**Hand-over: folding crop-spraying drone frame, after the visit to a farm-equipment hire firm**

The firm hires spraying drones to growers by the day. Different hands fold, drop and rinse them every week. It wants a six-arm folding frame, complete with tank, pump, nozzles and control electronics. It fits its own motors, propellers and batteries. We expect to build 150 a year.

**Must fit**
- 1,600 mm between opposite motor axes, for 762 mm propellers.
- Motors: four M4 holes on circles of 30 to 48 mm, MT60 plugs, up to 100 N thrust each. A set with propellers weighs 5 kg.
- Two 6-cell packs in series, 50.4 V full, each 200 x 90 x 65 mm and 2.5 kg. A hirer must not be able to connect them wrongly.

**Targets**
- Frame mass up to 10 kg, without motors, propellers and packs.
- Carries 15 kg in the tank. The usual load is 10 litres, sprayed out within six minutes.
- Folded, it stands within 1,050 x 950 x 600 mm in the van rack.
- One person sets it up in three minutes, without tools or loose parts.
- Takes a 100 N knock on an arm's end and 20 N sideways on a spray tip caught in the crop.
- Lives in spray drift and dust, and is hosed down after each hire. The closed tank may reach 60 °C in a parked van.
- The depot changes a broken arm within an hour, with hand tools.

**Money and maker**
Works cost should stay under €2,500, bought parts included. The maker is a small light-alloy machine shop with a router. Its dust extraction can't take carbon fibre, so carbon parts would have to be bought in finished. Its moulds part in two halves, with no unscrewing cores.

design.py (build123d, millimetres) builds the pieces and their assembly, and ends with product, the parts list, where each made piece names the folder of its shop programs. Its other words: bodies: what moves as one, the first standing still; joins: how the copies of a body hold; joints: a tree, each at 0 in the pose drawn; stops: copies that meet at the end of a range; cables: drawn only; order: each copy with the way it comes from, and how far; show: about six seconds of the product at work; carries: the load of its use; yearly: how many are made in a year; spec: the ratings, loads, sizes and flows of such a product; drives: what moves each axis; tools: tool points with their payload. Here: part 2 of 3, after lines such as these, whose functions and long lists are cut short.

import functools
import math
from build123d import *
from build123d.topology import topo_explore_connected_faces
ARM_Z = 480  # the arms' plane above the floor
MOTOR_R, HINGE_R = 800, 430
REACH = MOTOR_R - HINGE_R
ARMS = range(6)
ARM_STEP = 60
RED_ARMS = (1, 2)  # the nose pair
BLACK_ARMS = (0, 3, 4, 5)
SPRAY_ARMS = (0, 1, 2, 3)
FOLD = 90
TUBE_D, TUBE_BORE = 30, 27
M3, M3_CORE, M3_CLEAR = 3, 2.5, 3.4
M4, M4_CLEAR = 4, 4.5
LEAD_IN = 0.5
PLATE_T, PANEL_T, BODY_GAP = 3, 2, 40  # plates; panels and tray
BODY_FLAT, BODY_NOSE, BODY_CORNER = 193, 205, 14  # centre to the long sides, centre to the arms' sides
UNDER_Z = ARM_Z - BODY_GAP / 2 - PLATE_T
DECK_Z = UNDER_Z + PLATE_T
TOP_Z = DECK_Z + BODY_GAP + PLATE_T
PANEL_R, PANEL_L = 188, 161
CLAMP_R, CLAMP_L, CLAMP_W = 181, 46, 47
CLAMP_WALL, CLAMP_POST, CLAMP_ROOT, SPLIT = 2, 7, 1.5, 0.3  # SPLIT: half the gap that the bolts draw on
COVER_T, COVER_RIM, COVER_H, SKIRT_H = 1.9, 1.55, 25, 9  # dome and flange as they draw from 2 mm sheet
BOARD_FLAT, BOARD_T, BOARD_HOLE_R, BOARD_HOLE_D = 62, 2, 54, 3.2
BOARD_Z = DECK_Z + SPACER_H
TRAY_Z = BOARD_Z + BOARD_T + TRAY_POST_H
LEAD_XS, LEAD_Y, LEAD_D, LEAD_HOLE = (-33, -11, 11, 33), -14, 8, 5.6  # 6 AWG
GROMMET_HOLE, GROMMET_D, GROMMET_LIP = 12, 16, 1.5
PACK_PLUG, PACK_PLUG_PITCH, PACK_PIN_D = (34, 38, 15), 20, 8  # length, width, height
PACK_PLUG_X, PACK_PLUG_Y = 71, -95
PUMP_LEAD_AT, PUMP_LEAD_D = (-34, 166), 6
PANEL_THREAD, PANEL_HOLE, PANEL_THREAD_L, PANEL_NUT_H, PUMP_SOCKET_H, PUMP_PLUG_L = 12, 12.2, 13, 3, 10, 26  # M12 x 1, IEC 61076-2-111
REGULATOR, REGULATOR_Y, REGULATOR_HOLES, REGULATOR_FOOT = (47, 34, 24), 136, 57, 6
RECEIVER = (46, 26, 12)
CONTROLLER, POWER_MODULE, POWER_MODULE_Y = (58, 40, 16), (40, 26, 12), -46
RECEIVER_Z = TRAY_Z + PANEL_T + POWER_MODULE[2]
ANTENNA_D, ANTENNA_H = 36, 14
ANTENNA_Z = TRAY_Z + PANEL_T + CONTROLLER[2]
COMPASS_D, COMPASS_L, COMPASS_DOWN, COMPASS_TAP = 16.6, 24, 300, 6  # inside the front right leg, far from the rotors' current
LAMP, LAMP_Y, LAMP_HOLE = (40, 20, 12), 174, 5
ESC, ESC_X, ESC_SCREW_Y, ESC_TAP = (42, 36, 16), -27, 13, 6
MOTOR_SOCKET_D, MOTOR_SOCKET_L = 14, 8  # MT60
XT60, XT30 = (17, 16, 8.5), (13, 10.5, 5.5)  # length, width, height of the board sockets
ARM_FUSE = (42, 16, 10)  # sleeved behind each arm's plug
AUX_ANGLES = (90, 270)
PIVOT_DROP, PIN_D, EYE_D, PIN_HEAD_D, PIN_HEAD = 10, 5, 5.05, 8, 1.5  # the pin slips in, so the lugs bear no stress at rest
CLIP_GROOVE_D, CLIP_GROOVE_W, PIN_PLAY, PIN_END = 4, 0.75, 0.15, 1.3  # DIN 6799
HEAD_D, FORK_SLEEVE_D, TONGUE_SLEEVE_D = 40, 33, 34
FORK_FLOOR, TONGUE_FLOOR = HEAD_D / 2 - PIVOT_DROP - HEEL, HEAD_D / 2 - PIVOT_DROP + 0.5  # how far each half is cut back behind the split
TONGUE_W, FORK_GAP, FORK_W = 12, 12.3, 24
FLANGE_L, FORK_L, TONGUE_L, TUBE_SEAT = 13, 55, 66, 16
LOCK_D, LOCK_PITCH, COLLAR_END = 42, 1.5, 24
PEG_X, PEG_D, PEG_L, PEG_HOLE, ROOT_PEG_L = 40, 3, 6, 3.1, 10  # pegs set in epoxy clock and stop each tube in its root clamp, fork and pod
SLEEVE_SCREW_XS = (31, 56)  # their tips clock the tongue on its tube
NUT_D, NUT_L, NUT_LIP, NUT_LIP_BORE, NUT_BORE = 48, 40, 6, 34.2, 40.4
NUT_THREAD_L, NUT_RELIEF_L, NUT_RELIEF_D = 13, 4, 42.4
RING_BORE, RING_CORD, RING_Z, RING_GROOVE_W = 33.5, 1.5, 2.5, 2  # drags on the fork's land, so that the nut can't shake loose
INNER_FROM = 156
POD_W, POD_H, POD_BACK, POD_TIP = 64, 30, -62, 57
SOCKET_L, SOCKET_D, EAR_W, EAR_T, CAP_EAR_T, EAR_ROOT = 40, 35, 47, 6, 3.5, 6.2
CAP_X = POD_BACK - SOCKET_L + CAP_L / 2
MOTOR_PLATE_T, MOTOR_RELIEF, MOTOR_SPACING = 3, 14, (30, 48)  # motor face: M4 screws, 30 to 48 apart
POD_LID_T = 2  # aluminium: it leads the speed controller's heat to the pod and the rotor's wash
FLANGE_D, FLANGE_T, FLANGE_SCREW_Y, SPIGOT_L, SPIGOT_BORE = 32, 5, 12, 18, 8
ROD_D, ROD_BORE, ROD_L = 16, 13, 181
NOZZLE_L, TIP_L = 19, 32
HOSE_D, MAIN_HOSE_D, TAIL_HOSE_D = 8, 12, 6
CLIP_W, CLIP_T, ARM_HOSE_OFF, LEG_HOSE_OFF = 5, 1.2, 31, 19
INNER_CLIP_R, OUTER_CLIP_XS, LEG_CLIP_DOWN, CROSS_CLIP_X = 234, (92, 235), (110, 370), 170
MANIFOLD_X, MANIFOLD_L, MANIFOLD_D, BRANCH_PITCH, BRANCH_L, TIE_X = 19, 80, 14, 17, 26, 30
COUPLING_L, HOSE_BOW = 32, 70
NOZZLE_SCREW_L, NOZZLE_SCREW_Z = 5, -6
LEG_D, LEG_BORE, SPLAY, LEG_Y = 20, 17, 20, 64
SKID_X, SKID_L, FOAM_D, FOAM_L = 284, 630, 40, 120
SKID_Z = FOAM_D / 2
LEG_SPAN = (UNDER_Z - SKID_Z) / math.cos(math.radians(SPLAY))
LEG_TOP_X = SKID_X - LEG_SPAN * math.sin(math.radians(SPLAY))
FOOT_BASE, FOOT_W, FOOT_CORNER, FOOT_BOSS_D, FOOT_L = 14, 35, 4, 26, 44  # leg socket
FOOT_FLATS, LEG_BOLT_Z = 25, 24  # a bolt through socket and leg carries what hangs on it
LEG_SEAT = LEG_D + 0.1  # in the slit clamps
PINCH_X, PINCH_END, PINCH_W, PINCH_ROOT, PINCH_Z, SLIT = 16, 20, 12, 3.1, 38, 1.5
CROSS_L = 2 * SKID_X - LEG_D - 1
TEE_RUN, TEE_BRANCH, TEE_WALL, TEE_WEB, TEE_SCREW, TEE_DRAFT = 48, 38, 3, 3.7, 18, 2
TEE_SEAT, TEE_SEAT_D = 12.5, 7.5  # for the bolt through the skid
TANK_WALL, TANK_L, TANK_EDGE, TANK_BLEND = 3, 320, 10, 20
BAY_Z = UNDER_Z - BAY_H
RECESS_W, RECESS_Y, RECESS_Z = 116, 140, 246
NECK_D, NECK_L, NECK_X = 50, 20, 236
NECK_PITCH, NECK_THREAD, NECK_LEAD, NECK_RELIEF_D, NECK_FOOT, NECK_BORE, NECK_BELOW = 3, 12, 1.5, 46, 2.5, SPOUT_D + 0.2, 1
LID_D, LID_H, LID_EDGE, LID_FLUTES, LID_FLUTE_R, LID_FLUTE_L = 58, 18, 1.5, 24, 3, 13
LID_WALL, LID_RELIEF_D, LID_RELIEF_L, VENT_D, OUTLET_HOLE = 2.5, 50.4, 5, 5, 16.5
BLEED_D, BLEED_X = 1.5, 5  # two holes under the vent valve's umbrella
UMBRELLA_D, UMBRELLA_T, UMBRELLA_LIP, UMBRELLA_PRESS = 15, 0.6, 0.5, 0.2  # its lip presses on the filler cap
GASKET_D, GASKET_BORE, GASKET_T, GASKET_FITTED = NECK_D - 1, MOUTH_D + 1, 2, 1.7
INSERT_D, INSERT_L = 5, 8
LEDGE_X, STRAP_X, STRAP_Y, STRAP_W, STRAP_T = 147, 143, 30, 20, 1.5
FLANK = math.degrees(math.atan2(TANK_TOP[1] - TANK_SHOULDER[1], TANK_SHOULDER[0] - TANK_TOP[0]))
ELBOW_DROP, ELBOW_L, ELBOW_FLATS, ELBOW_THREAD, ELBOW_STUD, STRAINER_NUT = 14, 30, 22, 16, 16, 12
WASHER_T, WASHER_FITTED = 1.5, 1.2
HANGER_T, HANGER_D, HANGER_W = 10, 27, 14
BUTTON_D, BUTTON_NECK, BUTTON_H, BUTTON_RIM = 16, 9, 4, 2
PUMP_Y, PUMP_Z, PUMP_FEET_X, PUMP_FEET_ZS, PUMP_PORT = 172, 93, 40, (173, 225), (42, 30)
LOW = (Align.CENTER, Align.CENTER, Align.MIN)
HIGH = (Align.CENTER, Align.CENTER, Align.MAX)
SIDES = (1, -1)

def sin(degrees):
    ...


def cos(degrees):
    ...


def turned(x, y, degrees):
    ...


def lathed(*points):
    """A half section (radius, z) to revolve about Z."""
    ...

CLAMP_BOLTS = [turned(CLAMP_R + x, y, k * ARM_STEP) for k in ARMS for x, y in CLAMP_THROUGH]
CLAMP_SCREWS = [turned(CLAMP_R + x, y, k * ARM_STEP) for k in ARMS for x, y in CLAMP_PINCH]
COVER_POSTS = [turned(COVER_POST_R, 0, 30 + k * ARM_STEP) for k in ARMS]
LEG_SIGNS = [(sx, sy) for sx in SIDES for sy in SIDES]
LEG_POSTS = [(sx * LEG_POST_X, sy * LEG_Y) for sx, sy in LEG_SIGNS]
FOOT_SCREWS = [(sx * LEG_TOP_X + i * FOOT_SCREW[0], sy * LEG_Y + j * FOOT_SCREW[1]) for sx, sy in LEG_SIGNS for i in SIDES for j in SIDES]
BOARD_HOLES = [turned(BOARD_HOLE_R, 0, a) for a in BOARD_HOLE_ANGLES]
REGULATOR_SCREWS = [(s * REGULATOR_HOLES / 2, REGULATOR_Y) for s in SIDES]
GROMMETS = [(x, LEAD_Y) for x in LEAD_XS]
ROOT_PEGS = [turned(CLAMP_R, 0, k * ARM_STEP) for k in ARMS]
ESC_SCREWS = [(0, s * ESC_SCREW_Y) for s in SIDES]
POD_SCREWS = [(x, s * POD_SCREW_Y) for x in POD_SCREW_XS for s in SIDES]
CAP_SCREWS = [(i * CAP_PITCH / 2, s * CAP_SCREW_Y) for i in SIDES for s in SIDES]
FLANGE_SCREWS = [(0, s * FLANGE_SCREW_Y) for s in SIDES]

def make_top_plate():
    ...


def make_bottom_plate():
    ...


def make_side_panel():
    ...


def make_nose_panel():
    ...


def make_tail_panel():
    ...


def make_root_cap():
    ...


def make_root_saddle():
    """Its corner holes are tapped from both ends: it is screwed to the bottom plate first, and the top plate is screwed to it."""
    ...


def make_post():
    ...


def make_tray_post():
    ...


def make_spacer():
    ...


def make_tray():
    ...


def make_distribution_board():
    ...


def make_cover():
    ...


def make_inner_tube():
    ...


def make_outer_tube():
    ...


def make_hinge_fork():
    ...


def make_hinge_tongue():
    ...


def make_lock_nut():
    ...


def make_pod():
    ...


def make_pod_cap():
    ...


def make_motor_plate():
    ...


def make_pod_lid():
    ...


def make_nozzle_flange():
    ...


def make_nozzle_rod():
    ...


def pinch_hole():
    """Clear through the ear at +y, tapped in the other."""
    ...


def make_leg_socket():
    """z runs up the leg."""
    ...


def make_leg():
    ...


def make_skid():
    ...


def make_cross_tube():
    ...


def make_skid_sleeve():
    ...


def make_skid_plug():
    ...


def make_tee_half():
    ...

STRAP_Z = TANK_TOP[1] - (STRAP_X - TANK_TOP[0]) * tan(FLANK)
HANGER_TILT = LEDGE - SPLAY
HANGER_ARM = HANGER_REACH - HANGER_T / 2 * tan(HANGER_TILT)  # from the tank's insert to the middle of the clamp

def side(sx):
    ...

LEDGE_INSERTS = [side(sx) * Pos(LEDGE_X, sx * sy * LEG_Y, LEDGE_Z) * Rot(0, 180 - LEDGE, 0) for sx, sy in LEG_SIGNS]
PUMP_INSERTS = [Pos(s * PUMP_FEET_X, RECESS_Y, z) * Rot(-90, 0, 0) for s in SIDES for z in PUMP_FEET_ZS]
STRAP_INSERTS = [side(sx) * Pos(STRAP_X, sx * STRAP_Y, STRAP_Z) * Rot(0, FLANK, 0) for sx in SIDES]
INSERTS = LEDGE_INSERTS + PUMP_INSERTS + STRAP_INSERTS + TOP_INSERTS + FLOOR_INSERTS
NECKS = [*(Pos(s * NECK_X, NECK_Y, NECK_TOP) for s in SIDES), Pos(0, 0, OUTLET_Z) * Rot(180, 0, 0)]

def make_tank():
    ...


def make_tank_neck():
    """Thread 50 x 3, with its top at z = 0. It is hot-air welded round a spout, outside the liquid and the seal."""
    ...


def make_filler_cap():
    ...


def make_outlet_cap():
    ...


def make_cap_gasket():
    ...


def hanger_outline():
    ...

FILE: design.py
def make_tank_clamp():
    """The tank's ledge lies on its top; the leg passes through it at a slant."""
    with BuildPart() as part:
        extrude(hanger_outline(), HANGER_T / 2, both=True)
        Cylinder(LEG_SEAT / 2, 3 * HANGER_T, rotation=(0, HANGER_TILT, 0), mode=Mode.SUBTRACT)
        Box(2 * PINCH_END, SLIT, 2 * HANGER_T, align=(Align.MIN, Align.CENTER, Align.CENTER), mode=Mode.SUBTRACT)
        with Locations((PINCH_X, 0, 0)):
            add(pinch_hole(), mode=Mode.SUBTRACT)
        with Locations((-HANGER_ARM, 0)):
            Hole(M4_CLEAR / 2)
    return part.part


def make_strap_button():
    with BuildPart() as part:
        revolve(lathed((M4_CLEAR / 2, 0), (BUTTON_NECK / 2, 0), (BUTTON_NECK / 2, BUTTON_H - BUTTON_RIM), (BUTTON_D / 2, BUTTON_H - BUTTON_RIM),
                       (BUTTON_D / 2, BUTTON_H), (M4_CLEAR / 2, BUTTON_H)))
    return part.part


# ---- Standard parts
def hex_key(size, top, depth):
    with BuildPart() as key:
        with BuildSketch(Plane.XY.offset(top)):
            RegularPolygon(size / 2, 6, major_radius=False)
        extrude(amount=-depth)
    return key.part


@functools.cache
def make_cap_screw(d, length):
    """ISO 4762."""
    head, key = {M3: (5.5, 2.5), M4: (7, 3)}[d]
    with BuildPart() as part:
        revolve(lathed((0, -length), (0.38 * d, -length), (d / 2, 0.12 * d - length), (d / 2, 0), (head / 2, 0), (head / 2, 0.9 * d), (head / 2 - 0.1 * d, d), (0, d)))
        add(hex_key(key, d, 0.55 * d), mode=Mode.SUBTRACT)
    return part.part


@functools.cache
def make_button_screw(d, length):
    """ISO 7380."""
    head, high, key = 1.9 * d, 0.55 * d, {M3: 2, M4: 2.5}[d]
    with BuildPart() as part:
        with BuildSketch(Plane.XZ):
            with BuildLine():
                edge = Polyline((0.4 * d, high), (0, high), (0, -length), (0.38 * d, -length), (d / 2, 0.12 * d - length), (d / 2, 0), (head / 2, 0), (head / 2, 0.15 * high))
                RadiusArc(edge @ 1, edge @ 0, -1.2 * d)
            make_face()
        revolve()
        add(hex_key(key, high, 0.6 * high), mode=Mode.SUBTRACT)
    return part.part


@functools.cache
def make_lock_hex():
    """ISO 10511, M3."""
    flats, body, high = 5.5, 2.4, 4
    with BuildPart() as part:
        add(hex_key(flats, body, body))
        with Locations((0, 0, body)):
            Cone(0.47 * flats, 0.4 * flats, high - body, align=LOW)
        Hole(M3 / 2)
    return part.part


def make_tee_screw():
    """Pan head, 4.2 x 16, cuts its own thread."""
    with BuildPart() as part:
        revolve(lathed((0, -16), (0.4, -16), (2.1, -12.6), (2.1, 0), (4, 0), (4, 2), (2.6, 3.5), (0, 3.5)))
        with Locations(*(Pos(0, 0, 3.5) * Rot(0, 0, turn) for turn in (0, 90))):
            Box(4, 0.9, 3.6, mode=Mode.SUBTRACT)
    return part.part


def make_set_screw():
    """ISO 4026."""
    with BuildPart() as part:
        Cylinder(M3 / 2, NOZZLE_SCREW_L, align=HIGH)
        chamfer(part.edges().sort_by(Axis.Z)[0], 0.35)
        add(hex_key(1.5, 0, 1.9), mode=Mode.SUBTRACT)
    return part.part


def make_dowel(d, length):
    with BuildPart() as part:
        Cylinder(d / 2, length, align=LOW)
        chamfer(part.edges().filter_by(GeomType.CIRCLE), d / 10)
    return part.part


def make_hinge_pin():
    """Its head bears at z = 0."""
    shank, root, groove = PIN_D / 2, CLIP_GROOVE_D / 2, -FORK_W - PIN_PLAY
    end = groove - CLIP_GROOVE_W - PIN_END
    with BuildPart() as part:
        revolve(lathed((0, PIN_HEAD), (PIN_HEAD_D / 2 - LEAD_IN, PIN_HEAD), (PIN_HEAD_D / 2, PIN_HEAD - LEAD_IN), (PIN_HEAD_D / 2, 0), (shank, 0), (shank, groove), (root, groove),
                       (root, groove - CLIP_GROOVE_W), (shank, groove - CLIP_GROOVE_W), (shank, end + LEAD_IN), (shank - LEAD_IN, end), (0, end)))
    return part.part


def make_pin_clip():
    """DIN 6799, 4. It opens toward +x."""
    with BuildPart() as part:
        Cylinder(4.5, 0.7, align=LOW)
        Hole(CLIP_GROOVE_D / 2)
        Box(5, 3.3, 2, align=(Align.MIN, Align.CENTER, Align.CENTER), mode=Mode.SUBTRACT)
    return part.part


def make_nut_ring():
    with BuildPart() as part:
        Torus((RING_BORE + RING_CORD) / 2, RING_CORD / 2)
    return part.part


def make_post_stud():
    with BuildPart() as part:
        Cylinder(M3 / 2, 14, align=HIGH)
    return part.part


def make_tank_insert():
    """Knurled, and melted into its pocket. It is drawn at the knurl's root"""
    with BuildPart() as part:
        Cylinder(INSERT_D / 2, INSERT_L, align=HIGH)
        Hole(M4 / 2)
    return part.part


def make_elbow_washer():
    with BuildPart() as part:
        Cylinder(ELBOW_FLATS / 2, WASHER_T)
        Hole(ELBOW_THREAD / 2)
    return part.part


def make_lead_tie():
    """Drawn tight round a lead, behind its grommet: it takes the pull off the solder."""
    with BuildPart() as part:
        Cylinder(LEAD_D / 2 + CLIP_T, 2.5, align=LOW)
        with Locations((0, LEAD_D / 2 + 2.5)):
            Box(4.5, 4.5, 2.5, align=LOW)
        Hole(LEAD_D / 2)
    return part.part


def make_grommet():
    bore, neck, lip = LEAD_D / 2, GROMMET_HOLE / 2, GROMMET_D / 2
    with BuildPart() as part:
        revolve(lathed((bore, -GROMMET_LIP), (lip, -GROMMET_LIP), (lip, 0), (neck, 0), (neck, PLATE_T), (neck + 1, PLATE_T), (neck - 0.5, PLATE_T + GROMMET_LIP), (bore, PLATE_T + GROMMET_LIP)))
    return part.part


# ---- Bought spray gear
@functools.cache
def make_hose_clip(d, off):
    """A tie round a tube along x, with an eye for the hose under it."""
    with BuildPart() as part:
        with BuildSketch(Plane.YZ):
            Circle(d / 2 + CLIP_T)
            Rectangle(3, off, align=(Align.CENTER, Align.MAX))
            Circle(d / 2, mode=Mode.SUBTRACT)
            with Locations((0, -off)):
                Circle(HOSE_D / 2 + CLIP_T)
                Circle(HOSE_D / 2 + 0.2, mode=Mode.SUBTRACT)
        extrude(amount=CLIP_W / 2, both=True)
    return part.part


MANIFOLD_UP = (LEG_D + MANIFOLD_D) / 2


def loop_outline(first, second, grow):
    """The outline of a band round two circles, each (x, y, radius)."""
    (x0, y0, r0), (x1, y1, r1) = first, second
    way = math.degrees(math.atan2(y1 - y0, x1 - x0))
    flare = math.degrees(math.acos((r0 - r1) / math.hypot(x1 - x0, y1 - y0)))

    def on(circle, angle):
        return Vector(circle[0], circle[1]) + Vector(*turned(circle[2] + grow, 0, way + angle))

    with BuildSketch() as outline:
        with BuildLine():
            ThreePointArc(on(first, flare), on(first, 180), on(first, -flare))
            Line(on(first, -flare), on(second, -flare))
            ThreePointArc(on(second, -flare), on(second, 0), on(second, flare))
            Line(on(second, flare), on(first, flare))
        make_face()
    return outline.sketch


def make_manifold_tie():
    circles = (0, 0, LEG_D / 2), (0, MANIFOLD_UP, MANIFOLD_D / 2)
    with BuildPart() as part:
        with BuildSketch(Plane.YZ):
            add(loop_outline(*circles, CLIP_T))
            add(loop_outline(*circles, 0), mode=Mode.SUBTRACT)
        extrude(amount=CLIP_W / 2, both=True)
    return part.part


def push_in(d, length):
    """A push-in port for a hose of d, from z = 0 to its collet at length."""
    body = d / 2 + 3
    with BuildPart() as port:
        revolve(lathed((0, 0), (body, 0), (body, length - 4), (body - 1.5, length - 4), (body - 1.5, length - 2), (body, length - 2), (body, length), (0, length)))
    return port.part


def make_manifold():
    ports = [(Rot(0, s * 90, 0), MANIFOLD_L / 2) for s in SIDES] + [(Pos(i * BRANCH_PITCH, 0, 0) * Rot(-90, 0, 0), BRANCH_L) for i in (-1, 0, 1)]
    with BuildPart() as part:
        for at, length in ports[:2]:
            with Locations(at):
                add(push_in(HOSE_D, length))
        for at, length in ports[2:]:
            with Locations(at):
                Cylinder(HOSE_D / 2 + 1.5, length / 2, align=LOW)
                with Locations((0, 0, 10)):
                    add(push_in(HOSE_D, length - 10))
        for at, length in ports:
            with Locations(at):
                Cylinder(3 if length > BRANCH_L else 2.5, length, align=LOW, mode=Mode.SUBTRACT)
                with Locations((0, 0, length)):
                    Cylinder(HOSE_D / 2, 12, align=HIGH, mode=Mode.SUBTRACT)
    return part.part


@functools.cache
def make_reducer(large, small):
    """The large port is at z = 0, the small one at the far end."""
    with BuildPart() as part:
        for d, at in ((large, Pos(0, 0, COUPLING_L / 2 - 2) * Rot(180, 0, 0)), (small, Pos(0, 0, COUPLING_L / 2 + 2))):
            with Locations(at):
                add(push_in(d, COUPLING_L / 2 - 2))
                with Locations((0, 0, 2)):
                    Cylinder(d / 2, COUPLING_L, align=LOW, mode=Mode.SUBTRACT)
        with Locations((0, 0, COUPLING_L / 2)):
            Cylinder(small / 2 + 1.5, 4)
        Hole(small / 2 - 1)
    return part.part


def make_nozzle_body():
    """It caps the rod at z = 0; its anti-drip valve points to -x."""
    with BuildPart() as part:
        revolve(lathed((0, 0), (ROD_D / 2 + 0.05, 0), (ROD_D / 2 + 0.05, -12), (10, -12), (10, 2), (8, 4), (8, NOZZLE_L + 10), (0, NOZZLE_L + 10)))
        with Locations(Pos(0, 0, 10) * Rot(0, -90, 0)):
            Cylinder(6.5, 14, align=LOW)
            with Locations((0, 0, 14)):
                Cylinder(8.5, 11, align=LOW)
                Cylinder(5, 20, align=LOW)
        with Locations(Pos(ROD_D / 2 + NOZZLE_SCREW_L, 0, NOZZLE_SCREW_Z) * Rot(0, 90, 0)):
            Cylinder(4, NOZZLE_SCREW_L - 0.5, align=HIGH)
            Cylinder(M3 / 2, NOZZLE_SCREW_L + 1, align=HIGH, mode=Mode.SUBTRACT)
        Cylinder(TAIL_HOSE_D / 2 + 2, 10, align=HIGH)
        Cylinder(TAIL_HOSE_D / 2, 10, align=HIGH, mode=Mode.SUBTRACT)
        Hole(2)
    return part.part


def make_nozzle_cap():
    with BuildPart() as part:
        revolve(lathed((8, 0), (10, 0), (12, 5), (12, 19), (8, 25), (5, 26), (4, TIP_L), (0.6, TIP_L), (2, TIP_L - 4), (2, 10), (8, 10)))
        with Locations((0, 0, 6)):
            with PolarLocations(12, 8):
                Cylinder(1.5, 12, align=LOW)
        with Locations((0, 0, TIP_L)):
            Box(10, 1, 3, mode=Mode.SUBTRACT)  # the flat fan's slit
    return part.part


def make_outlet_elbow():
    """Its flange bears on the washer at z = 0; the port points to -x."""
    with BuildPart() as part:
        add(hex_key(ELBOW_FLATS, 4, 4))
        Cylinder(ELBOW_THREAD / 2, ELBOW_STUD, align=HIGH)
        Cylinder(9.5, ELBOW_DROP + 10, align=LOW)
        with Locations(Pos(0, 0, ELBOW_DROP) * Rot(0, -90, 0)):
            add(push_in(MAIN_HOSE_D, ELBOW_L))
            Cylinder(4.5, ELBOW_L, align=LOW, mode=Mode.SUBTRACT)
            with Locations((0, 0, ELBOW_L)):
                Cylinder(MAIN_HOSE_D / 2, 16, align=HIGH, mode=Mode.SUBTRACT)
        with Locations((0, 0, ELBOW_DROP + 5)):
            Cylinder(5, 2 * ELBOW_L, align=HIGH, mode=Mode.SUBTRACT)
    return part.part


def make_vent_valve():
    """In the filler cap's top. Its duckbill lets air in as the tank empties; its umbrella lets air out as the tank warms, but not the sloshing liquid. The slit is drawn shut"""
    neck, rim, lip, crown = VENT_D / 2, UMBRELLA_D / 2, LID_WALL - UMBRELLA_PRESS, LID_WALL + UMBRELLA_T
    with BuildPart() as part:
        revolve(lathed((1, crown + UMBRELLA_T), (BLEED_X, crown + UMBRELLA_T), (rim, lip + UMBRELLA_T), (rim, lip), (rim - UMBRELLA_LIP, lip), (BLEED_X, crown), (neck, crown),
                       (neck, 0), (neck + 0.6, 0), (neck - 0.3, -1.5), (neck - 0.3, -4), (0.4, -8), (0, -8), (0, -7), (1, -4)))
    return part.part


def make_strainer():
    """It is also the elbow's nut. The mesh is left off its windows"""
    with BuildPart() as part:
        revolve(lathed((ELBOW_THREAD / 2, 0), (14, 0), (14, STRAINER_NUT), (12, STRAINER_NUT), (12, 38), (0, 38), (0, 36), (10, 36), (10, STRAINER_NUT), (ELBOW_THREAD / 2, STRAINER_NUT)))
        with Locations((0, 0, 24)):
            with PolarLocations(11, 8):
                Box(6, 4, 20, mode=Mode.SUBTRACT)
    return part.part


PUMP_HEAD_H, PUMP_MOTOR_Z, PUMP_TOP, PUMP_D, PUMP_SHAFT = 45, 67, 137, 50, 6
PUMP_SWITCH_H, PUMP_FOOT_H = 8, 10
PUMP_FOOT_HOLE = 6.6  # ISO 273 medium for M6: the M4 screws float 1.3 each way, as the tank's inserts stray with its shrinkage
PUMP_SCREW_L, PUMP_WASHER_D, PUMP_WASHER_T = 16, 12, 1  # the washer has the outside and thickness of ISO 7093
PUMP_HEAD_SCREWS = [(i * 20, j * 20) for i in SIDES for j in SIDES]
PUMP_TIE_SCREWS = [(s * 19.5, 0) for s in SIDES]


def make_pump_head():
    """Valve block with its two ports and pressure switch; valves and diaphragm are left undrawn."""
    with BuildPart() as part:
        with BuildSketch(Plane.XY.offset(PUMP_SWITCH_H)):
            RectangleRounded(PUMP_D, PUMP_D, 6)
        extrude(amount=PUMP_HEAD_H - PUMP_SWITCH_H)
        Box(32, 28, PUMP_SWITCH_H, align=LOW)
        with Locations(*PUMP_HEAD_SCREWS):
            Hole(M3_CLEAR / 2)
        with Locations((0, 0, PUMP_PORT[1])):
            Cylinder(10, 2 * PUMP_PORT[0], rotation=(0, 90, 0))
            Cylinder(4.5, 2 * PUMP_PORT[0], rotation=(0, 90, 0), mode=Mode.SUBTRACT)
            with Locations(*((s * PUMP_PORT[0], 0, 0) for s in SIDES)):
                Cylinder(MAIN_HOSE_D / 2, 28, rotation=(0, 90, 0), mode=Mode.SUBTRACT)
            Cylinder(18, 16, mode=Mode.SUBTRACT)
    return part.part


def make_pump_motor():
    """Can with its magnets and end bearing."""
    with BuildPart() as part:
        revolve(lathed((PUMP_D / 2, PUMP_MOTOR_Z), (PUMP_D / 2, PUMP_TOP - 3), (PUMP_D / 2 - 3, PUMP_TOP), (8, PUMP_TOP), (7, PUMP_TOP + 3), (0, PUMP_TOP + 3), (0, PUMP_TOP + 1),
                       (PUMP_SHAFT / 2 + 0.03, PUMP_TOP + 1), (PUMP_SHAFT / 2 + 0.03, PUMP_TOP - 6), (23, PUMP_TOP - 6), (23, 116), (17, 116), (17, 76), (23, 76), (23, PUMP_MOTOR_Z)))
        with Locations(*((x, y, PUMP_TOP) for x, y in PUMP_TIE_SCREWS)):
            Hole(M3_CLEAR / 2)
    return part.part


def make_pump_frame():
    """Crankcase with the main bearing, and the base with four rubber feet toward -y."""
    back = RECESS_Y - PUMP_Y
    feet = [(s * PUMP_FEET_X, z - PUMP_Z) for s in SIDES for z in PUMP_FEET_ZS]
    with BuildPart() as part:
        with BuildSketch(Plane.XY.offset(PUMP_HEAD_H)):
            RectangleRounded(PUMP_D + 2, PUMP_D + 2, 7)
        extrude(amount=PUMP_MOTOR_Z - PUMP_HEAD_H)
        Cylinder(15, PUMP_MOTOR_Z - 7, align=LOW, mode=Mode.SUBTRACT)
        Hole(PUMP_SHAFT / 2 + 0.03)
        with Locations(*((x, y, PUMP_HEAD_H) for x, y in PUMP_HEAD_SCREWS), *((x, y, PUMP_MOTOR_Z) for x, y in PUMP_TIE_SCREWS)):
            Cylinder(M3 / 2, 24, mode=Mode.SUBTRACT)
        with BuildSketch(Plane.XZ.offset(PUMP_D / 2)):
            with Locations((0, (PUMP_TOP + PUMP_MOTOR_Z - 8) / 2)):
                Rectangle(PUMP_D, PUMP_TOP - PUMP_MOTOR_Z + 16)
            with Locations(*((0, z - PUMP_Z) for z in PUMP_FEET_ZS)):
                SlotCenterToCenter(2 * PUMP_FEET_X, 18)
        extrude(amount=2.5)
        with BuildSketch(Plane.XZ.offset(-back)):
            with Locations(*feet):
                Circle(8)
        extrude(amount=-PUMP_FOOT_H)
        with BuildSketch(Plane.XZ):
            with Locations(*feet):
                Circle(PUMP_FOOT_HOLE / 2)
        extrude(amount=PUMP_D, mode=Mode.SUBTRACT)
    return part.part


def make_pump_screw():
    """Its captive washer bears at z = 0, and covers the foot's hole wherever the screw stands in it."""
    with BuildPart() as part:
        Cylinder(PUMP_WASHER_D / 2, PUMP_WASHER_T, align=LOW)
        with Locations((0, 0, PUMP_WASHER_T)):
            add(make_button_screw(M4, PUMP_SCREW_L))
    return part.part


def make_pump_rotor():
    with BuildPart() as part:
        shaft = PUMP_SHAFT / 2
        revolve(lathed((0, 50), (shaft, 50), (shaft, PUMP_MOTOR_Z + 0.2), (6, PUMP_MOTOR_Z + 0.2), (6, 72), (14, 72), (16.5, 78), (16.5, 114), (14, 120), (7, 120),
                       (7, PUMP_TOP - 6.4), (shaft, PUMP_TOP - 6.4), (shaft, PUMP_TOP), (0, PUMP_TOP)))
        with Locations((2, 0, 48)):
            Cylinder(11, 9, align=LOW)  # the eccentric that works the diaphragm
    return part.part


STRAP_LOOP = (174, 215, 1), (196, 100, 15)


def make_battery_strap():
    """Held by the right button, with its hook-and-loop tail doubled back. Let out, it reaches 400: over the packs, to hook its eye on the left button."""
    lift = (BUTTON_H - BUTTON_RIM) / 2
    anchor = Vector(STRAP_X + lift * sin(FLANK), STRAP_Z + lift * cos(FLANK))
    down, hang = Vector(cos(FLANK), -sin(FLANK)), STRAP_LOOP[0][0] - STRAP_LOOP[0][2] - STRAP_T / 2
    with BuildPart() as part:
        with BuildSketch(Plane.XZ):
            with BuildLine():
                FilletPolyline(anchor - down * 14, anchor + down * ((hang - anchor.X) / cos(FLANK)), (hang, STRAP_LOOP[0][1] - 4), radius=TANK_BLEND)
            trace(line_width=STRAP_T)
            add(loop_outline(*STRAP_LOOP, STRAP_T))
            add(loop_outline(*STRAP_LOOP, 0), mode=Mode.SUBTRACT)
        extrude(amount=STRAP_W / 2, both=True)
        with Locations(Pos(STRAP_X, 0, STRAP_Z) * Rot(0, FLANK, 0)):
            Cylinder(BUTTON_NECK / 2 + 0.1, 10, mode=Mode.SUBTRACT)
        with BuildSketch(Plane.YZ.offset(STRAP_LOOP[0][0] + 5)):
            with Locations((0, STRAP_LOOP[0][1] - 32)):
                SlotOverall(BUTTON_D + 6, BUTTON_NECK, rotation=90)
        extrude(amount=STRAP_W, mode=Mode.SUBTRACT)
    return part.part


# ---- Bought electrics
def case(size, corner=3):
    with BuildPart() as part:
        Box(*size, align=LOW)
        fillet(part.edges().filter_by(Axis.Z), corner)
        chamfer(part.edges().group_by(Axis.Z)[-1], 1)
    return part.part


def make_flight_controller():
    with BuildPart() as part:
        add(case(CONTROLLER))
        with Locations(*((s * CONTROLLER[0] / 2, 0, CONTROLLER[2] / 2) for s in SIDES)):
            Box(4, 30, 8, mode=Mode.SUBTRACT)  # rows of keyed sockets
    return part.part


def make_power_module():
    return case(POWER_MODULE)


def make_receiver():
    return case(RECEIVER)


def make_status_lamp():
    return case(LAMP)


def make_compass():
    """A potted stick; one screw through the leg's wall holds and clocks it."""
    with BuildPart() as part:
        Cylinder(COMPASS_D / 2, COMPASS_L)
        chamfer(part.edges().filter_by(GeomType.CIRCLE), 1)
        with Locations(Pos(0, -COMPASS_D / 2, 0) * Rot(-90, 0, 0)):
            Cylinder(M3 / 2, COMPASS_TAP, align=LOW, mode=Mode.SUBTRACT)
    return part.part


def make_satellite_receiver():
    with BuildPart() as part:
        Cylinder(ANTENNA_D / 2, ANTENNA_H, align=LOW)
        fillet(part.edges().group_by(Axis.Z)[-1], 5)
    return part.part


def make_pump_regulator():
    with BuildPart() as part:
        add(case(REGULATOR))
        with BuildSketch():
            SlotCenterToCenter(REGULATOR_HOLES, 10)
        extrude(amount=REGULATOR_FOOT)
        with Locations(*((x, 0) for x, _ in REGULATOR_SCREWS)):
            Hole(M3 / 2)
        with Locations((0, 0, REGULATOR[2])):
            with GridLocations(6, 1, 7, 1):
                Box(3, 2 * REGULATOR[1], 8, mode=Mode.SUBTRACT)
    return part.part


def make_speed_controller():
    with BuildPart() as part:
        add(case(ESC))
        with Locations(*ESC_SCREWS):
            Cylinder(M3 / 2, ESC_TAP, align=LOW, mode=Mode.SUBTRACT)
        with Locations(Pos(ESC[0] / 2, 0, ESC[2] / 2) * Rot(0, 90, 0)):  # the socket for the builder's motor faces along the pod, toward the window
            Cylinder(MOTOR_SOCKET_D / 2, MOTOR_SOCKET_L, align=LOW)
            with PolarLocations(3.5, 3):
                Cylinder(1.75, MOTOR_SOCKET_L, align=LOW, mode=Mode.SUBTRACT)
    return part.part


def keyed(size, inset):
    """The section of an XT plug: two cut corners key it."""
    w, h = size[1] / 2 - inset, size[2] / 2 - inset
    with BuildSketch(Plane.YZ) as section:
        with Locations((0, size[2] / 2)):
            Polygon((-w, -h), (w - h / 2, -h), (w, -h / 2), (w, h / 2), (w - h / 2, h), (-w, h), align=None)
    return section.sketch


@functools.cache
def make_socket(size):
    """Its mouth is at x = 0 and faces +x."""
    with BuildPart() as part:
        extrude(keyed(size, 0), size[0], dir=(-1, 0, 0))
        extrude(keyed(size, 0.8), size[0] / 2, dir=(-1, 0, 0), mode=Mode.SUBTRACT)
    return part.part


@functools.cache
def make_plug(size):
    with BuildPart() as part:
        extrude(keyed(size, 0), size[0], dir=(1, 0, 0))
        extrude(keyed(size, 0.78), size[0] / 2 - 0.5, dir=(-1, 0, 0))
    return part.part


@functools.cache
def make_fused_plug():
    """An arm's plug with its fuse sleeved behind it; both pass the hinge's slot."""
    length, _, height = XT60
    with BuildPart() as part:
        add(make_plug(XT60))
        with Locations((length + ARM_FUSE[0] / 2, 0, height / 2)):
            Box(*ARM_FUSE)
    return part.part


def make_battery_plug():
    """Both poles of one pack in one keyed shell; the leads enter at x = 0. A pack fits only the right way round, and never across the series link."""
    length, _, height = PACK_PLUG
    with BuildPart() as part:
        extrude(keyed(PACK_PLUG, 0), length, dir=(1, 0, 0))
        extrude(Pos(length, 0, 0) * keyed(PACK_PLUG, 1.5), length / 2, dir=(-1, 0, 0), mode=Mode.SUBTRACT)
        with Locations(*(Pos(length / 2, s * PACK_PLUG_PITCH / 2, height / 2) * Rot(0, 90, 0) for s in SIDES)):
            Cylinder(PACK_PIN_D / 2, length / 2 - 3, align=LOW)
    return part.part


def make_pump_socket():
    """Its flange lies on the bottom plate at z = 0, and its thread goes down through it."""
    with BuildPart() as part:
        add(hex_key(16, PANEL_NUT_H, PANEL_NUT_H))
        Cylinder(PANEL_THREAD / 2, PUMP_SOCKET_H, align=LOW)
        Cylinder(PANEL_THREAD / 2, PANEL_THREAD_L, align=HIGH)
    return part.part


def make_socket_nut():
    with BuildPart() as part:
        add(hex_key(16, PANEL_NUT_H, PANEL_NUT_H))
        Hole(PANEL_THREAD / 2)
    return part.part


PLUG_GRIP = PANEL_THREAD_L - PLATE_T - PANEL_NUT_H - 1


def make_pump_plug():
    """It seats on the socket's end at z = 0; its coupling ring is drawn as one with it"""
    with BuildPart() as part:
        revolve(lathed((0, 0), (PANEL_THREAD / 2, 0), (PANEL_THREAD / 2, PLUG_GRIP), (7.5, PLUG_GRIP), (7.5, -5), (6.5, -5), (6.5, 14 - PUMP_PLUG_L), (4.5, PLUG_GRIP - PUMP_PLUG_L),
                       (0, PLUG_GRIP - PUMP_PLUG_L)))
    return part.part


# ---- Where everything lies
PIVOT = Pos(HINGE_R, 0, -PIVOT_DROP)
ARM = [Rot(0, 0, k * ARM_STEP) * Pos(0, 0, ARM_Z) for k in ARMS]
OUTER = [at * PIVOT * Rot(0, FOLD, 0) * Pos(0, 0, PIVOT_DROP) for at in ARM]
POD = [at * Pos(REACH, 0, 0) for at in OUTER]
NOZZLE = [POD[k] * Pos(0, 0, -POD_H / 2 - POD_LID_T) * Rot(180, 0, 0) for k in SPRAY_ARMS]
NUT_PARKED = [INNER_CLIP_R + CLIP_W / 2 + 1.5 if k in SPRAY_ARMS else BODY_NOSE + 3 for k in ARMS]
NUT_STOP = [INNER_CLIP_R + CLIP_W / 2 if k in SPRAY_ARMS else CLAMP_R + CLAMP_L / 2 + 1 for k in ARMS]
PANEL = [Rot(0, 0, 120 + k * ARM_STEP) * Pos(0, PANEL_T / 2 - PANEL_R, ARM_Z) * Rot(90, 0, 0) for k in ARMS]
LEG = [side(sx) * Pos(LEG_TOP_X, sx * sy * LEG_Y, UNDER_Z) * Rot(0, -SPLAY, 0) for sx, sy in LEG_SIGNS]
HANGER = [at * Rot(0, 180, 0) * Pos(HANGER_ARM, 0, -HANGER_T / 2) for at in LEDGE_INSERTS]
TEE = [at * Pos(0, 0, -LEG_SPAN) * Rot(90, 90, 0) for at in LEG] + [side(sx) * Pos(SKID_X, 0, SKID_Z) * Rot(0, 0, 90) for sx in SIDES]
TEE_BOLT = TEE[:len(LEG)]  # z points to the head
SKID_END = [Pos(sx * SKID_X, sy * SKID_L / 2, SKID_Z) * Rot(-90 * sy, 0, 0) for sx, sy in LEG_SIGNS]
LEG_CLIP = [at * Pos(0, 0, -down) * Rot(0, 0, -90 * sx) * Rot(0, 90, 0) for at, (sx, sy) in zip(LEG, LEG_SIGNS) for down in LEG_CLIP_DOWN]
CROSS_CLIP = [Pos(s * CROSS_CLIP_X, 0, SKID_Z) * Rot(180, 0, 0) for s in SIDES]
ARM_CLIP = [at for k in SPRAY_ARMS for at in (ARM[k] * Pos(INNER_CLIP_R, 0, 0), *(OUTER[k] * Pos(x, 0, 0) for x in OUTER_CLIP_XS))]
COUPLING = [OUTER[k] * Pos(300, 0, -36) * Rot(0, 112, 0) for k in SPRAY_ARMS]
MAIN_REDUCER = Location(Plane((120, 24, 68), z_dir=(-0.68, -0.3, -0.67)))
MANIFOLD = Pos(MANIFOLD_X, 0, SKID_Z + MANIFOLD_UP) * Rot(15, 0, 0)
LID = [at * Pos(0, 0, GASKET_FITTED) for at in NECKS]
ELBOW = LID[2] * Pos(0, 0, LID_WALL + WASHER_FITTED)
PUMP = Pos(0, PUMP_Y, PUMP_Z)
OUTLET = [Rot(0, 0, k * ARM_STEP) * Pos(BOARD_FLAT, 0, BOARD_Z + BOARD_T) for k in ARMS]
AUX = [Rot(0, 0, a) * Pos(BOARD_FLAT, 0, BOARD_Z + BOARD_T) for a in AUX_ANGLES]
PACK_PLUGS = [Pos(s * PACK_PLUG_X, PACK_PLUG_Y, BAY_Z) * Rot(0, 0, -90) for s in (-1, 1)]  # they lie behind the empty bay's lip
PUMP_SOCKET = Pos(*PUMP_LEAD_AT, DECK_Z)
COMPASS = LEG[0] * Pos(0, (COMPASS_D - LEG_BORE) / 2, -COMPASS_DOWN)
FLIP, ALONG_X, ALONG_Y = Rot(180, 0, 0), Rot(0, 90, 0), Rot(-90, 0, 0)
PIN = [at * PIVOT * Pos(0, FORK_W / 2, 0) * ALONG_Y for at in ARM]  # z points to the head
LEG_BOLT = [at * Pos(0, 0, -LEG_BOLT_Z) * ALONG_Y for at in LEG]
PEG_SUNK = 0.2

if __name__ == "__main__":
    saddle, root_cap, post, side_panel, inner_tube, outer_tube = make_root_saddle(), make_root_cap(), make_post(), make_side_panel(), make_inner_tube(), make_outer_tube()
    fork, tongue, lock_nut, hinge_pin, peg = make_hinge_fork(), make_hinge_tongue(), make_lock_nut(), make_hinge_pin(), make_dowel(PEG_D, PEG_L)
    pod, pod_cap, motor_plate, pod_lid, esc = make_pod(), make_pod_cap(), make_motor_plate(), make_pod_lid(), make_speed_controller()
    flange, rod, nozzle_body, nozzle_cap = make_nozzle_flange(), make_nozzle_rod(), make_nozzle_body(), make_nozzle_cap()
    leg_socket, leg, skid, tee_half, sleeve, skid_plug = make_leg_socket(), make_leg(), make_skid(), make_tee_half(), make_skid_sleeve(), make_skid_plug()
    tank_clamp, insert, filler_cap, gasket, button = make_tank_clamp(), make_tank_insert(), make_filler_cap(), make_cap_gasket(), make_strap_button()
    spacer, tray_post, stud, grommet, tie, battery_plug = make_spacer(), make_tray_post(), make_post_stud(), make_grommet(), make_manifold_tie(), make_battery_plug()
    tee_screw, neck, vent_valve, nut_ring, set_screw, lead_tie = make_tee_screw(), make_tank_neck(), make_vent_valve(), make_nut_ring(), make_set_screw(), make_lead_tie()
    pin_clip, root_peg, pump_screw = make_pin_clip(), make_dowel(PEG_D, ROOT_PEG_L), make_pump_screw()

    m3x8, m3x10, m4x10, m4x16 = make_button_screw(M3, 8), make_button_screw(M3, 10), make_button_screw(M4, 10), make_button_screw(M4, 16)
    assembly = Compound(children=[
        Pos(0, 0, UNDER_Z) * make_bottom_plate(),  # Bottom plate-1
        Pos(0, 0, TOP_Z - PLATE_T) * make_top_plate(),  # Top plate-1
        *[PANEL[k] * side_panel for k in (0, 2, 3, 5)],  # Side panel
        PANEL[1] * make_nose_panel(),  # Nose panel-1
        PANEL[4] * make_tail_panel(),  # Tail panel-1
        *[at * Pos(CLAMP_R, 0, 0) * FLIP * saddle for at in ARM],  # Root saddle
        *[at * Pos(CLAMP_R, 0, 0) * root_cap for at in ARM],  # Root cap
        *[Pos(x, y, TOP_Z - PLATE_T) * make_cap_screw(M3, 30) for x, y in CLAMP_SCREWS],  # Clamp screw
        *[Pos(x, y, TOP_Z) * make_cap_screw(M3, 30) for x, y in CLAMP_BOLTS],  # Clamp bolt
        *[Pos(x, y, UNDER_Z) * FLIP * make_cap_screw(M3, 10) for x, y in CLAMP_BOLTS],  # Saddle screw
        *[Pos(x, y, UNDER_Z) * root_peg for x, y in ROOT_PEGS],  # Root peg
        *[Pos(x, y, DECK_Z) * post for x, y in COVER_POSTS + LEG_POSTS],  # Post
        *[Pos(x, y, UNDER_Z) * FLIP * m3x8 for x, y in COVER_POSTS],  # Post screw
        *[Pos(x, y, DECK_Z + 6) * stud for x, y in LEG_POSTS],  # Post stud
        *[Pos(x, y, TOP_Z) * m3x8 for x, y in LEG_POSTS],  # Deck screw
        Pos(0, 0, TOP_Z) * make_cover(),  # Cover-1
        *[Pos(x, y, TOP_Z + COVER_RIM) * m3x10 for x, y in COVER_POSTS],  # Cover screw
        *[Pos(x, y, DECK_Z) * spacer for x, y in BOARD_HOLES],  # Spacer
        Pos(0, 0, BOARD_Z) * make_distribution_board(),  # Distribution board-1
        *[Pos(x, y, UNDER_Z) * FLIP * make_button_screw(M3, 16) for x, y in BOARD_HOLES],  # Board screw
        *[Pos(x, y, BOARD_Z + BOARD_T) * tray_post for x, y in BOARD_HOLES],  # Tray post
        Pos(0, 0, TRAY_Z) * make_tray(),  # Tray-1
        *[Pos(x, y, TRAY_Z + PANEL_T) * m3x8 for x, y in BOARD_HOLES],  # Tray screw
        *[at * make_socket(XT60) for at in OUTLET],  # Arm socket
        *[at * make_fused_plug() for at in OUTLET],  # Arm plug
        *[at * make_socket(XT30) for at in AUX],  # Auxiliary socket
        *[at * make_plug(XT30) for at in AUX],  # Auxiliary plug
        *[Pos(x, y, UNDER_Z) * grommet for x, y in GROMMETS],  # Grommet
        *[Pos(x, y, DECK_Z + GROMMET_LIP) * lead_tie for x, y in GROMMETS],  # Lead tie
        *[at * battery_plug for at in PACK_PLUGS],  # Battery plug
        PUMP_SOCKET * make_pump_socket(),  # Pump socket-1
        PUMP_SOCKET * Pos(0, 0, -PLATE_T - PANEL_NUT_H) * make_socket_nut(),  # Socket nut-1
        PUMP_SOCKET * Pos(0, 0, -PANEL_THREAD_L) * make_pump_plug(),  # Pump plug-1
        Pos(0, 0, TRAY_Z + PANEL_T) * make_flight_controller(),  # Flight controller-1
        Pos(0, POWER_MODULE_Y, TRAY_Z + PANEL_T) * make_power_module(),  # Power module-1
        Pos(0, 0, ANTENNA_Z) * make_satellite_receiver(),  # Satellite receiver-1
        COMPASS * make_compass(),  # Compass-1
        LEG[0] * Pos(0, -LEG_D / 2, -COMPASS_DOWN) * Rot(90, 0, 0) * make_button_screw(M3, 6),  # Compass screw-1
        Pos(0, POWER_MODULE_Y, RECEIVER_Z) * make_receiver(),  # Receiver-1
        Pos(0, LAMP_Y, UNDER_Z) * FLIP * make_status_lamp(),  # Status lamp-1
        Pos(0, REGULATOR_Y, DECK_Z) * make_pump_regulator(),  # Pump regulator-1
        *[Pos(x, y, UNDER_Z) * FLIP * m3x8 for x, y in REGULATOR_SCREWS],  # Regulator screw
        *[at * Pos(INNER_FROM, 0, 0) * inner_tube for at in ARM],  # Inner tube
        *[at * Pos(HINGE_R, 0, 0) * fork for at in ARM],  # Hinge fork
        *[at * hinge_pin for at in PIN],  # Hinge pin
        *[at * Pos(0, 0, -FORK_W - PIN_PLAY - CLIP_GROOVE_W) * Rot(0, 0, 180) * pin_clip for at in PIN],  # Pin clip
        *[at * Pos(HINGE_R - PEG_X, PEG_SUNK - FORK_SLEEVE_D / 2, 0) * ALONG_Y * peg for at in ARM],  # Fork peg
        *[at * Pos(r, 0, 0) * ALONG_X * lock_nut for at, r in zip(ARM, NUT_PARKED)],  # Lock nut
        *[at * Pos(r + RING_Z, 0, 0) * ALONG_X * nut_ring for at, r in zip(ARM, NUT_PARKED)],  # Nut ring
        *[at * tongue for at in OUTER],  # Hinge tongue
        *[at * Pos(x, 0, TONGUE_SLEEVE_D / 2) * make_button_screw(M3, 5) for at in OUTER for x in SLEEVE_SCREW_XS],  # Sleeve screw
        *[at * Pos(TUBE_SEAT, 0, 0) * outer_tube for at in OUTER],  # Outer tube
        *[POD[k] * pod for k in BLACK_ARMS],  # Pod
        *[POD[k] * pod for k in RED_ARMS],  # Red pod
        *[at * Pos(CAP_X, 0, PEG_SUNK - SOCKET_D / 2) * peg for at in POD],  # Pod peg
        *[POD[k] * Pos(CAP_X, 0, 0) * pod_cap for k in BLACK_ARMS],  # Pod cap
        *[POD[k] * Pos(CAP_X, 0, 0) * pod_cap for k in RED_ARMS],  # Red pod cap
        *[at * Pos(CAP_X + x, y, SPLIT + CAP_EAR_T) * make_cap_screw(M3, 10) for at in POD for x, y in CAP_SCREWS],  # Pod cap screw
        *[at * Pos(0, 0, POD_H / 2) * motor_plate for at in POD],  # Motor plate
        *[at * Pos(x, y, POD_H / 2 + MOTOR_PLATE_T) * m3x8 for at in POD for x, y in POD_SCREWS],  # Motor plate screw
        *[at * Pos(0, 0, -POD_H / 2 - POD_LID_T) * pod_lid for at in POD],  # Pod lid
        *[at * Pos(x, y, -POD_H / 2 - POD_LID_T) * FLIP * m3x8 for at in POD for x, y in POD_SCREWS],  # Pod lid screw
        *[at * Pos(ESC_X, 0, -POD_H / 2) * esc for at in POD],  # Speed controller
        *[at * Pos(ESC_X + x, y, -POD_H / 2 - POD_LID_T) * FLIP * make_button_screw(M3, 6) for at in POD for x, y in ESC_SCREWS],  # Controller screw
        *[at * flange for at in NOZZLE],  # Nozzle flange
        *[at * Pos(x, y, -POD_LID_T) * FLIP * m3x8 for at in NOZZLE for x, y in FLANGE_SCREWS],  # Flange screw
        *[at * Pos(0, 0, FLANGE_T) * Rot(0, -90, 0) * rod for at in NOZZLE],  # Nozzle rod
        *[at * Pos(0, 0, FLANGE_T + ROD_L) * nozzle_body for at in NOZZLE],  # Nozzle body
        *[at * Pos(ROD_D / 2 + NOZZLE_SCREW_L, 0, FLANGE_T + ROD_L + NOZZLE_SCREW_Z) * ALONG_X * set_screw for at in NOZZLE],  # Nozzle screw
        *[at * Pos(0, 0, FLANGE_T + ROD_L + NOZZLE_L) * nozzle_cap for at in NOZZLE],  # Nozzle cap
        *[at * make_reducer(HOSE_D, TAIL_HOSE_D) for at in COUPLING],  # Hose coupling
        *[at * make_hose_clip(TUBE_D, ARM_HOSE_OFF) for at in ARM_CLIP],  # Arm hose clip
        *[at * leg_socket for at in LEG],  # Leg socket
        *[Pos(x, y, DECK_Z) * m3x8 for x, y in FOOT_SCREWS],  # Socket screw
        *[at * Pos(PINCH_X, PINCH_W / 2, -PINCH_Z) * ALONG_Y * make_cap_screw(M3, 12) for at in LEG],  # Leg pinch screw
        *[at * Pos(0, 0, -FOOT_BASE) * ALONG_X * leg for at in LEG],  # Leg
        *[at * Pos(0, 0, FOOT_FLATS / 2) * make_cap_screw(M3, 30) for at in LEG_BOLT],  # Leg bolt
        *[at * FLIP * Pos(0, 0, FOOT_FLATS / 2) * make_lock_hex() for at in LEG_BOLT],  # Leg nut
        *[side(s) * Pos(SKID_X, -SKID_L / 2, SKID_Z) * Rot(0, 0, 90) * skid for s in SIDES],  # Skid
        Pos(-CROSS_L / 2, 0, SKID_Z) * make_cross_tube(),  # Cross tube-1
        *[at * Rot(0, turn, 0) * tee_half for at in TEE for turn in (0, 180)],  # Tee half
        *[at * Rot(0, turn, 0) * Pos(-TEE_SCREW, TEE_SCREW, SPLIT + TEE_WEB) * tee_screw for at in TEE for turn in (0, 180)],  # Tee screw
        *[at * Pos(0, 0, TEE_SEAT) * make_button_screw(M3, 30) for at in TEE_BOLT],  # Skid bolt
        *[at * FLIP * Pos(0, 0, TEE_SEAT) * make_lock_hex() for at in TEE_BOLT],  # Skid nut
        *[at * ALONG_X * sleeve for at in SKID_END],  # Skid sleeve
        *[at * skid_plug for at in SKID_END],  # Skid plug
        *[at * tank_clamp for at in HANGER],  # Tank clamp
        *[at * Pos(PINCH_X, PINCH_W / 2, 0) * ALONG_Y * make_cap_screw(M3, 12) for at in HANGER],  # Tank pinch screw
        *[at * Pos(0, 0, HANGER_T) * m4x16 for at in LEDGE_INSERTS],  # Tank screw
        make_tank(),  # Tank-1
        *[at * Pos(0, 0, -NECK_BELOW) * neck for at in NECKS],  # Tank neck
        *[at * insert for at in INSERTS],  # Tank insert
        *[at * Pos(0, 0, (GASKET_FITTED - GASKET_T) / 2) * gasket for at in NECKS],  # Cap gasket
        *[at * filler_cap for at in LID[:2]],  # Filler cap
        *[at * vent_valve for at in LID[:2]],  # Vent valve
        LID[2] * make_outlet_cap(),  # Outlet cap-1
        ELBOW * Pos(0, 0, -WASHER_FITTED / 2) * make_elbow_washer(),  # Elbow washer-1
        ELBOW * make_outlet_elbow(),  # Outlet elbow-1
        LID[2] * FLIP * make_strainer(),  # Strainer-1
        Pos(0, STRAP_Y, 0) * make_battery_strap(),  # Battery strap-1
        *[at * button for at in STRAP_INSERTS],  # Strap button
        *[at * Pos(0, 0, BUTTON_H) * m4x10 for at in STRAP_INSERTS],  # Button screw
        PUMP * make_pump_frame(),  # Pump frame-1
        PUMP * make_pump_motor(),  # Pump motor-1
        PUMP * make_pump_head(),  # Pump head-1
        PUMP * make_pump_rotor(),  # Pump rotor-1
        *[PUMP * Pos(x, y, PUMP_SWITCH_H) * FLIP * make_cap_screw(M3, 45) for x, y in PUMP_HEAD_SCREWS],  # Pump head screw
        *[PUMP * Pos(x, y, PUMP_TOP) * make_cap_screw(M3, 80) for x, y in PUMP_TIE_SCREWS],  # Pump motor screw
        *[at * Pos(0, 0, PUMP_FOOT_H) * pump_screw for at in PUMP_INSERTS],  # Pump screw
        MAIN_REDUCER * make_reducer(MAIN_HOSE_D, HOSE_D),  # Main coupling-1
        MANIFOLD * make_manifold(),  # Manifold-1
        *[Pos(MANIFOLD_X + s * TIE_X, 0, SKID_Z) * tie for s in SIDES],  # Manifold tie
        *[at * make_hose_clip(LEG_D, LEG_HOSE_OFF) for at in LEG_CLIP + CROSS_CLIP],  # Leg hose clip
    ])


# ---- The product
def point(at, x=0, y=0, z=0):
    return [round(v, 3) for v in (at * Pos(x, y, z)).position]


def way(at, x=0, y=0, z=1):
    return [round(v, 6) for v in ((at * Pos(x, y, z)).position - at.position).normalized()]


def names(piece, first, count=1):
    """So many copies of a piece, counted from 0."""
    return [f"{piece}-{first + i + 1}" for i in range(count)]


def one(piece, k):
    return f"{piece}-{k + 1}"


def pod_of(k, part=""):
    return one("Red pod" + part, RED_ARMS.index(k)) if k in RED_ARMS else one("Pod" + part, BLACK_ARMS.index(k))


def made(folder, material, finish, **more):
    return {"folder": folder, "material": material, "finish": finish, **more}


def bought(name, material, finish, grams, **more):
    return {"bought": name, "material": material, "finish": finish, "grams": grams, **more}


def screw(name, finish="stainless steel"):
    return {"bought": name, "material": "stainless steel 304", "finish": finish}


def thread(male, d, pitch, start, end):
    return {"male": male, "d": d, "pitch": pitch, "from": list(start), "to": list(end)}


def put(copies, direction, travel):
    return {"put": [copies] if isinstance(copies, str) else copies, "from": list(direction), "travel": travel}


def tie_on(copies):
    return {"put": copies, "in_place": "tied"}


WORLD, UP, DOWN = Location(), (0, 0, 1), (0, 0, -1)
CARBON = "phenolic laminate"
ALLOY, HINGE_ALLOY = "aluminium 6061-T6", "aluminium 7075-T6"
WEAVE, BLACK, RED = "#202124 plastic", "#17181a anodised aluminium", "#b3181c anodised aluminium"
HOSE = "#dde1e4 plastic"  # milky polyurethane
PUMP_UNIT = "diaphragm pump with DC motor 12 V 60 W, 5 L/min, 3.5 bar"
NOZZLE_UNIT = "flat-fan nozzle 110-015 with anti-drip valve"
LID_THREAD = [thread(False, NECK_D, NECK_PITCH, (0, 0, -LID_RELIEF_L), (0, 0, LID_WALL - LID_H))]

# Every screw in tapped metal goes in with thread locker
pieces = {
    "Bottom plate": made("bottom_plate", CARBON, WEAVE),
    "Top plate": made("top_plate", CARBON, WEAVE),
    "Side panel": made("side_panel", CARBON, WEAVE),
    "Nose panel": made("nose_panel", CARBON, WEAVE),
    "Tail panel": made("tail_panel", CARBON, WEAVE),
    "Tray": made("tray", CARBON, WEAVE),
    "Root saddle": made("root_saddle", "aluminium 6063-T6", BLACK),
    "Root cap": made("root_cap", "aluminium 6063-T6", BLACK),
    "Post": made("post", ALLOY, RED),
    "Tray post": made("tray_post", ALLOY, RED),
    "Spacer": made("spacer", ALLOY, RED),
    "Cover": made("cover", "ASA", "#e0241f plastic"),
    "Distribution board": made("distribution_board", "FR4", "green plastic"),
    "Inner tube": made("inner_tube", CARBON, WEAVE),
    "Outer tube": made("outer_tube", CARBON, WEAVE),
    "Hinge fork": made("hinge_fork", HINGE_ALLOY, BLACK),
    "Hinge tongue": made("hinge_tongue", HINGE_ALLOY, BLACK, threads=[thread(True, LOCK_D, LOCK_PITCH, (TONGUE_FLOOR, 0, 0), (COLLAR_END, 0, 0))]),
    "Lock nut": made("lock_nut", ALLOY, BLACK, threads=[thread(False, LOCK_D, LOCK_PITCH, (0, 0, NUT_L), (0, 0, NUT_L - NUT_THREAD_L))]),
    "Pod": made("pod", ALLOY, BLACK),
    "Red pod": made("pod", ALLOY, RED),
    "Pod cap": made("pod_cap", ALLOY, BLACK),
    "Red pod cap": made("pod_cap", ALLOY, RED),
    "Motor plate": made("motor_plate", CARBON, WEAVE),
    "Pod lid": made("pod_lid", ALLOY, BLACK),
    "Nozzle flange": made("nozzle_flange", ALLOY, BLACK),
    "Nozzle rod": made("nozzle_rod", CARBON, WEAVE),
    "Leg socket": made("leg_socket", ALLOY, BLACK),
    "Leg": made("leg", CARBON, WEAVE),
    "Skid": made("skid", CARBON, WEAVE),
    "Cross tube": made("cross_tube", CARBON, WEAVE),
    "Tee half": made("tee_half", "PA6-GF30", "black plastic"),
    "Skid sleeve": made("skid_sleeve", "foam", "black rubber"),
    "Skid plug": made("skid_plug", "acetal (POM)", "black plastic"),
    "Tank clamp": made("tank_clamp", ALLOY, BLACK),
    "Tank": made("tank", "HDPE", "#ecece8 plastic"),
    "Tank neck": made("tank_neck", "HDPE", "#ecece8 plastic", threads=[thread(True, NECK_D, NECK_PITCH, (0, 0, 0), (0, 0, -NECK_THREAD))]),
    "Filler cap": made("filler_cap", "PP", "white plastic", threads=LID_THREAD),
    "Outlet cap": made("outlet_cap", "PP", "white plastic", threads=LID_THREAD),
    "Cap gasket": made("cap_gasket", "rubber EPDM", "black rubber"),
    "Strap button": made("strap_button", ALLOY, BLACK),
    **{name: screw("ISO4762 M3x30") for name in ("Clamp bolt", "Clamp screw", "Leg bolt")},
    "Pump head screw": screw("ISO4762 M3x45"),
    "Pump motor screw": bought(PUMP_UNIT, "steel C45", "zinc steel", 4.5, threads=[thread(True, M3, 0.5, (0, 0, -80), (0, 0, -62))]),
    **{name: screw("ISO4762 M3x10") for name in ("Pod cap screw", "Saddle screw")},
    "Sleeve screw": screw("ISO7380 M3x5"),
    **{name: screw("ISO7380 M3x6") for name in ("Controller screw", "Compass screw")},
    **{name: screw("ISO4762 M3x12") for name in ("Leg pinch screw", "Tank pinch screw")},
    **{name: screw("ISO7380 M3x8") for name in ("Post screw", "Deck screw", "Flange screw", "Tray screw", "Regulator screw", "Socket screw", "Pod lid screw")},
    "Motor plate screw": screw("ISO7380 M3x8", "blackened steel"),
    "Cover screw": screw("ISO7380 M3x10"),
    "Board screw": screw("ISO7380 M3x16"),
    "Skid bolt": screw("ISO7380 M3x30"),
    "Tee screw": screw("TAPPING 4.2x16"),
    "Button screw": screw("ISO7380 M4x10"),
    "Tank screw": screw("ISO7380 M4x16"),
    "Pump screw": bought("button head socket screw M4 x 16 with captive washer 12 x 1", "stainless steel 304", "stainless steel", 2.9, threads=[
        thread(True, M4, 0.7, (0, 0, 0), (0, 0, PUMP_WASHER_T - PUMP_SCREW_L))]),
    **{name: screw("ISO2338 3x6") for name in ("Fork peg", "Pod peg")},
    "Root peg": screw("ISO2338 3x10"),
    "Nozzle screw": screw("ISO4026 M3x5"),
    **{name: screw("ISO10511 M3") for name in ("Leg nut", "Skid nut")},
    "Post stud": screw("ROD M3x14"),
    "Hinge pin": bought("hardened stainless hinge pin with head and clip groove, 5 g6 x 24", "stainless steel 420", "stainless steel", 4.5),
    "Pin clip": screw("DIN6799 4"),
    "Nut ring": {"bought": "ORING 33.5x1.5", "material": "rubber EPDM", "finish": "black rubber"},
    "Tank insert": {"bought": "INSERT M4x8", "material": "brass C360", "finish": "brass"},
    "Grommet": bought("rubber grommet 8 x 12", "rubber", "black rubber", 0.6),
    "Arm hose clip": bought("nylon tie clip for a 30 mm tube and an 8 mm hose", "PA6", "black plastic", 1, flexible=True),
    "Leg hose clip": bought("nylon tie clip for a 20 mm tube and an 8 mm hose", "PA6", "white plastic", 1, flexible=True),
    "Lead tie": bought("nylon cable tie 2.5 mm", "PA6", "black plastic", 0.2, flexible=True),
    "Manifold tie": bought("nylon cable tie 5 mm", "PA6", "black plastic", 0.7, flexible=True),
    "Battery strap": bought("battery strap, 20 mm hook-and-loop webbing with two eyes", "fabric", "black fabric", 12, flexible=True),
    "Manifold": bought("five-way push-in manifold, 8 mm", "PBT-GF30", "black plastic", 28),
    "Hose coupling": bought("push-in reducer 8 to 6 mm", "PBT-GF30", "black plastic", 7),
    "Main coupling": bought("push-in reducer 12 to 8 mm", "PBT-GF30", "black plastic", 12),
    "Outlet elbow": bought("bulkhead elbow M16 x 1.5, 12 mm push-in", "PP", "black plastic", 16, threads=[thread(True, ELBOW_THREAD, 1.5, (0, 0, 0), (0, 0, -ELBOW_STUD))]),
    "Vent valve": bought("umbrella and duckbill combination valve for a 5 mm hole, air in at 5 mbar and out at 35 mbar", "rubber EPDM", "white rubber", 0.3),
    "Elbow washer": bought("EPDM sealing washer 16 x 22 x 1.5", "rubber EPDM", "black rubber", 0.3),
    "Strainer": bought("suction strainer M16 x 1.5, 50 mesh", "PP", "grey plastic", 8, threads=[thread(False, ELBOW_THREAD, 1.5, (0, 0, 0), (0, 0, STRAINER_NUT))]),
    "Nozzle body": bought(NOZZLE_UNIT, "PA6-GF30", "black plastic", 18, threads=[
        thread(False, M3, 0.5, (ROD_D / 2 + NOZZLE_SCREW_L, 0, NOZZLE_SCREW_Z), (ROD_D / 2, 0, NOZZLE_SCREW_Z))]),
    "Nozzle cap": bought(NOZZLE_UNIT, "acetal (POM)", "#14822e plastic", 10),
    "Pump frame": bought(PUMP_UNIT, "PA6-GF30", "black plastic", 60, threads=[
        *(thread(False, M3, 0.5, (x, y, PUMP_HEAD_H), (x, y, PUMP_HEAD_H + 12)) for x, y in PUMP_HEAD_SCREWS),
        *(thread(False, M3, 0.5, (x, y, PUMP_MOTOR_Z), (x, y, PUMP_MOTOR_Z - 12)) for x, y in PUMP_TIE_SCREWS)]),
    "Pump motor": bought(PUMP_UNIT, "steel DC01", "zinc steel", 170),
    "Pump head": bought(PUMP_UNIT, "PP", "#d8d6cc plastic", 70),
    "Pump rotor": bought(PUMP_UNIT, "steel C45", "steel", 120),
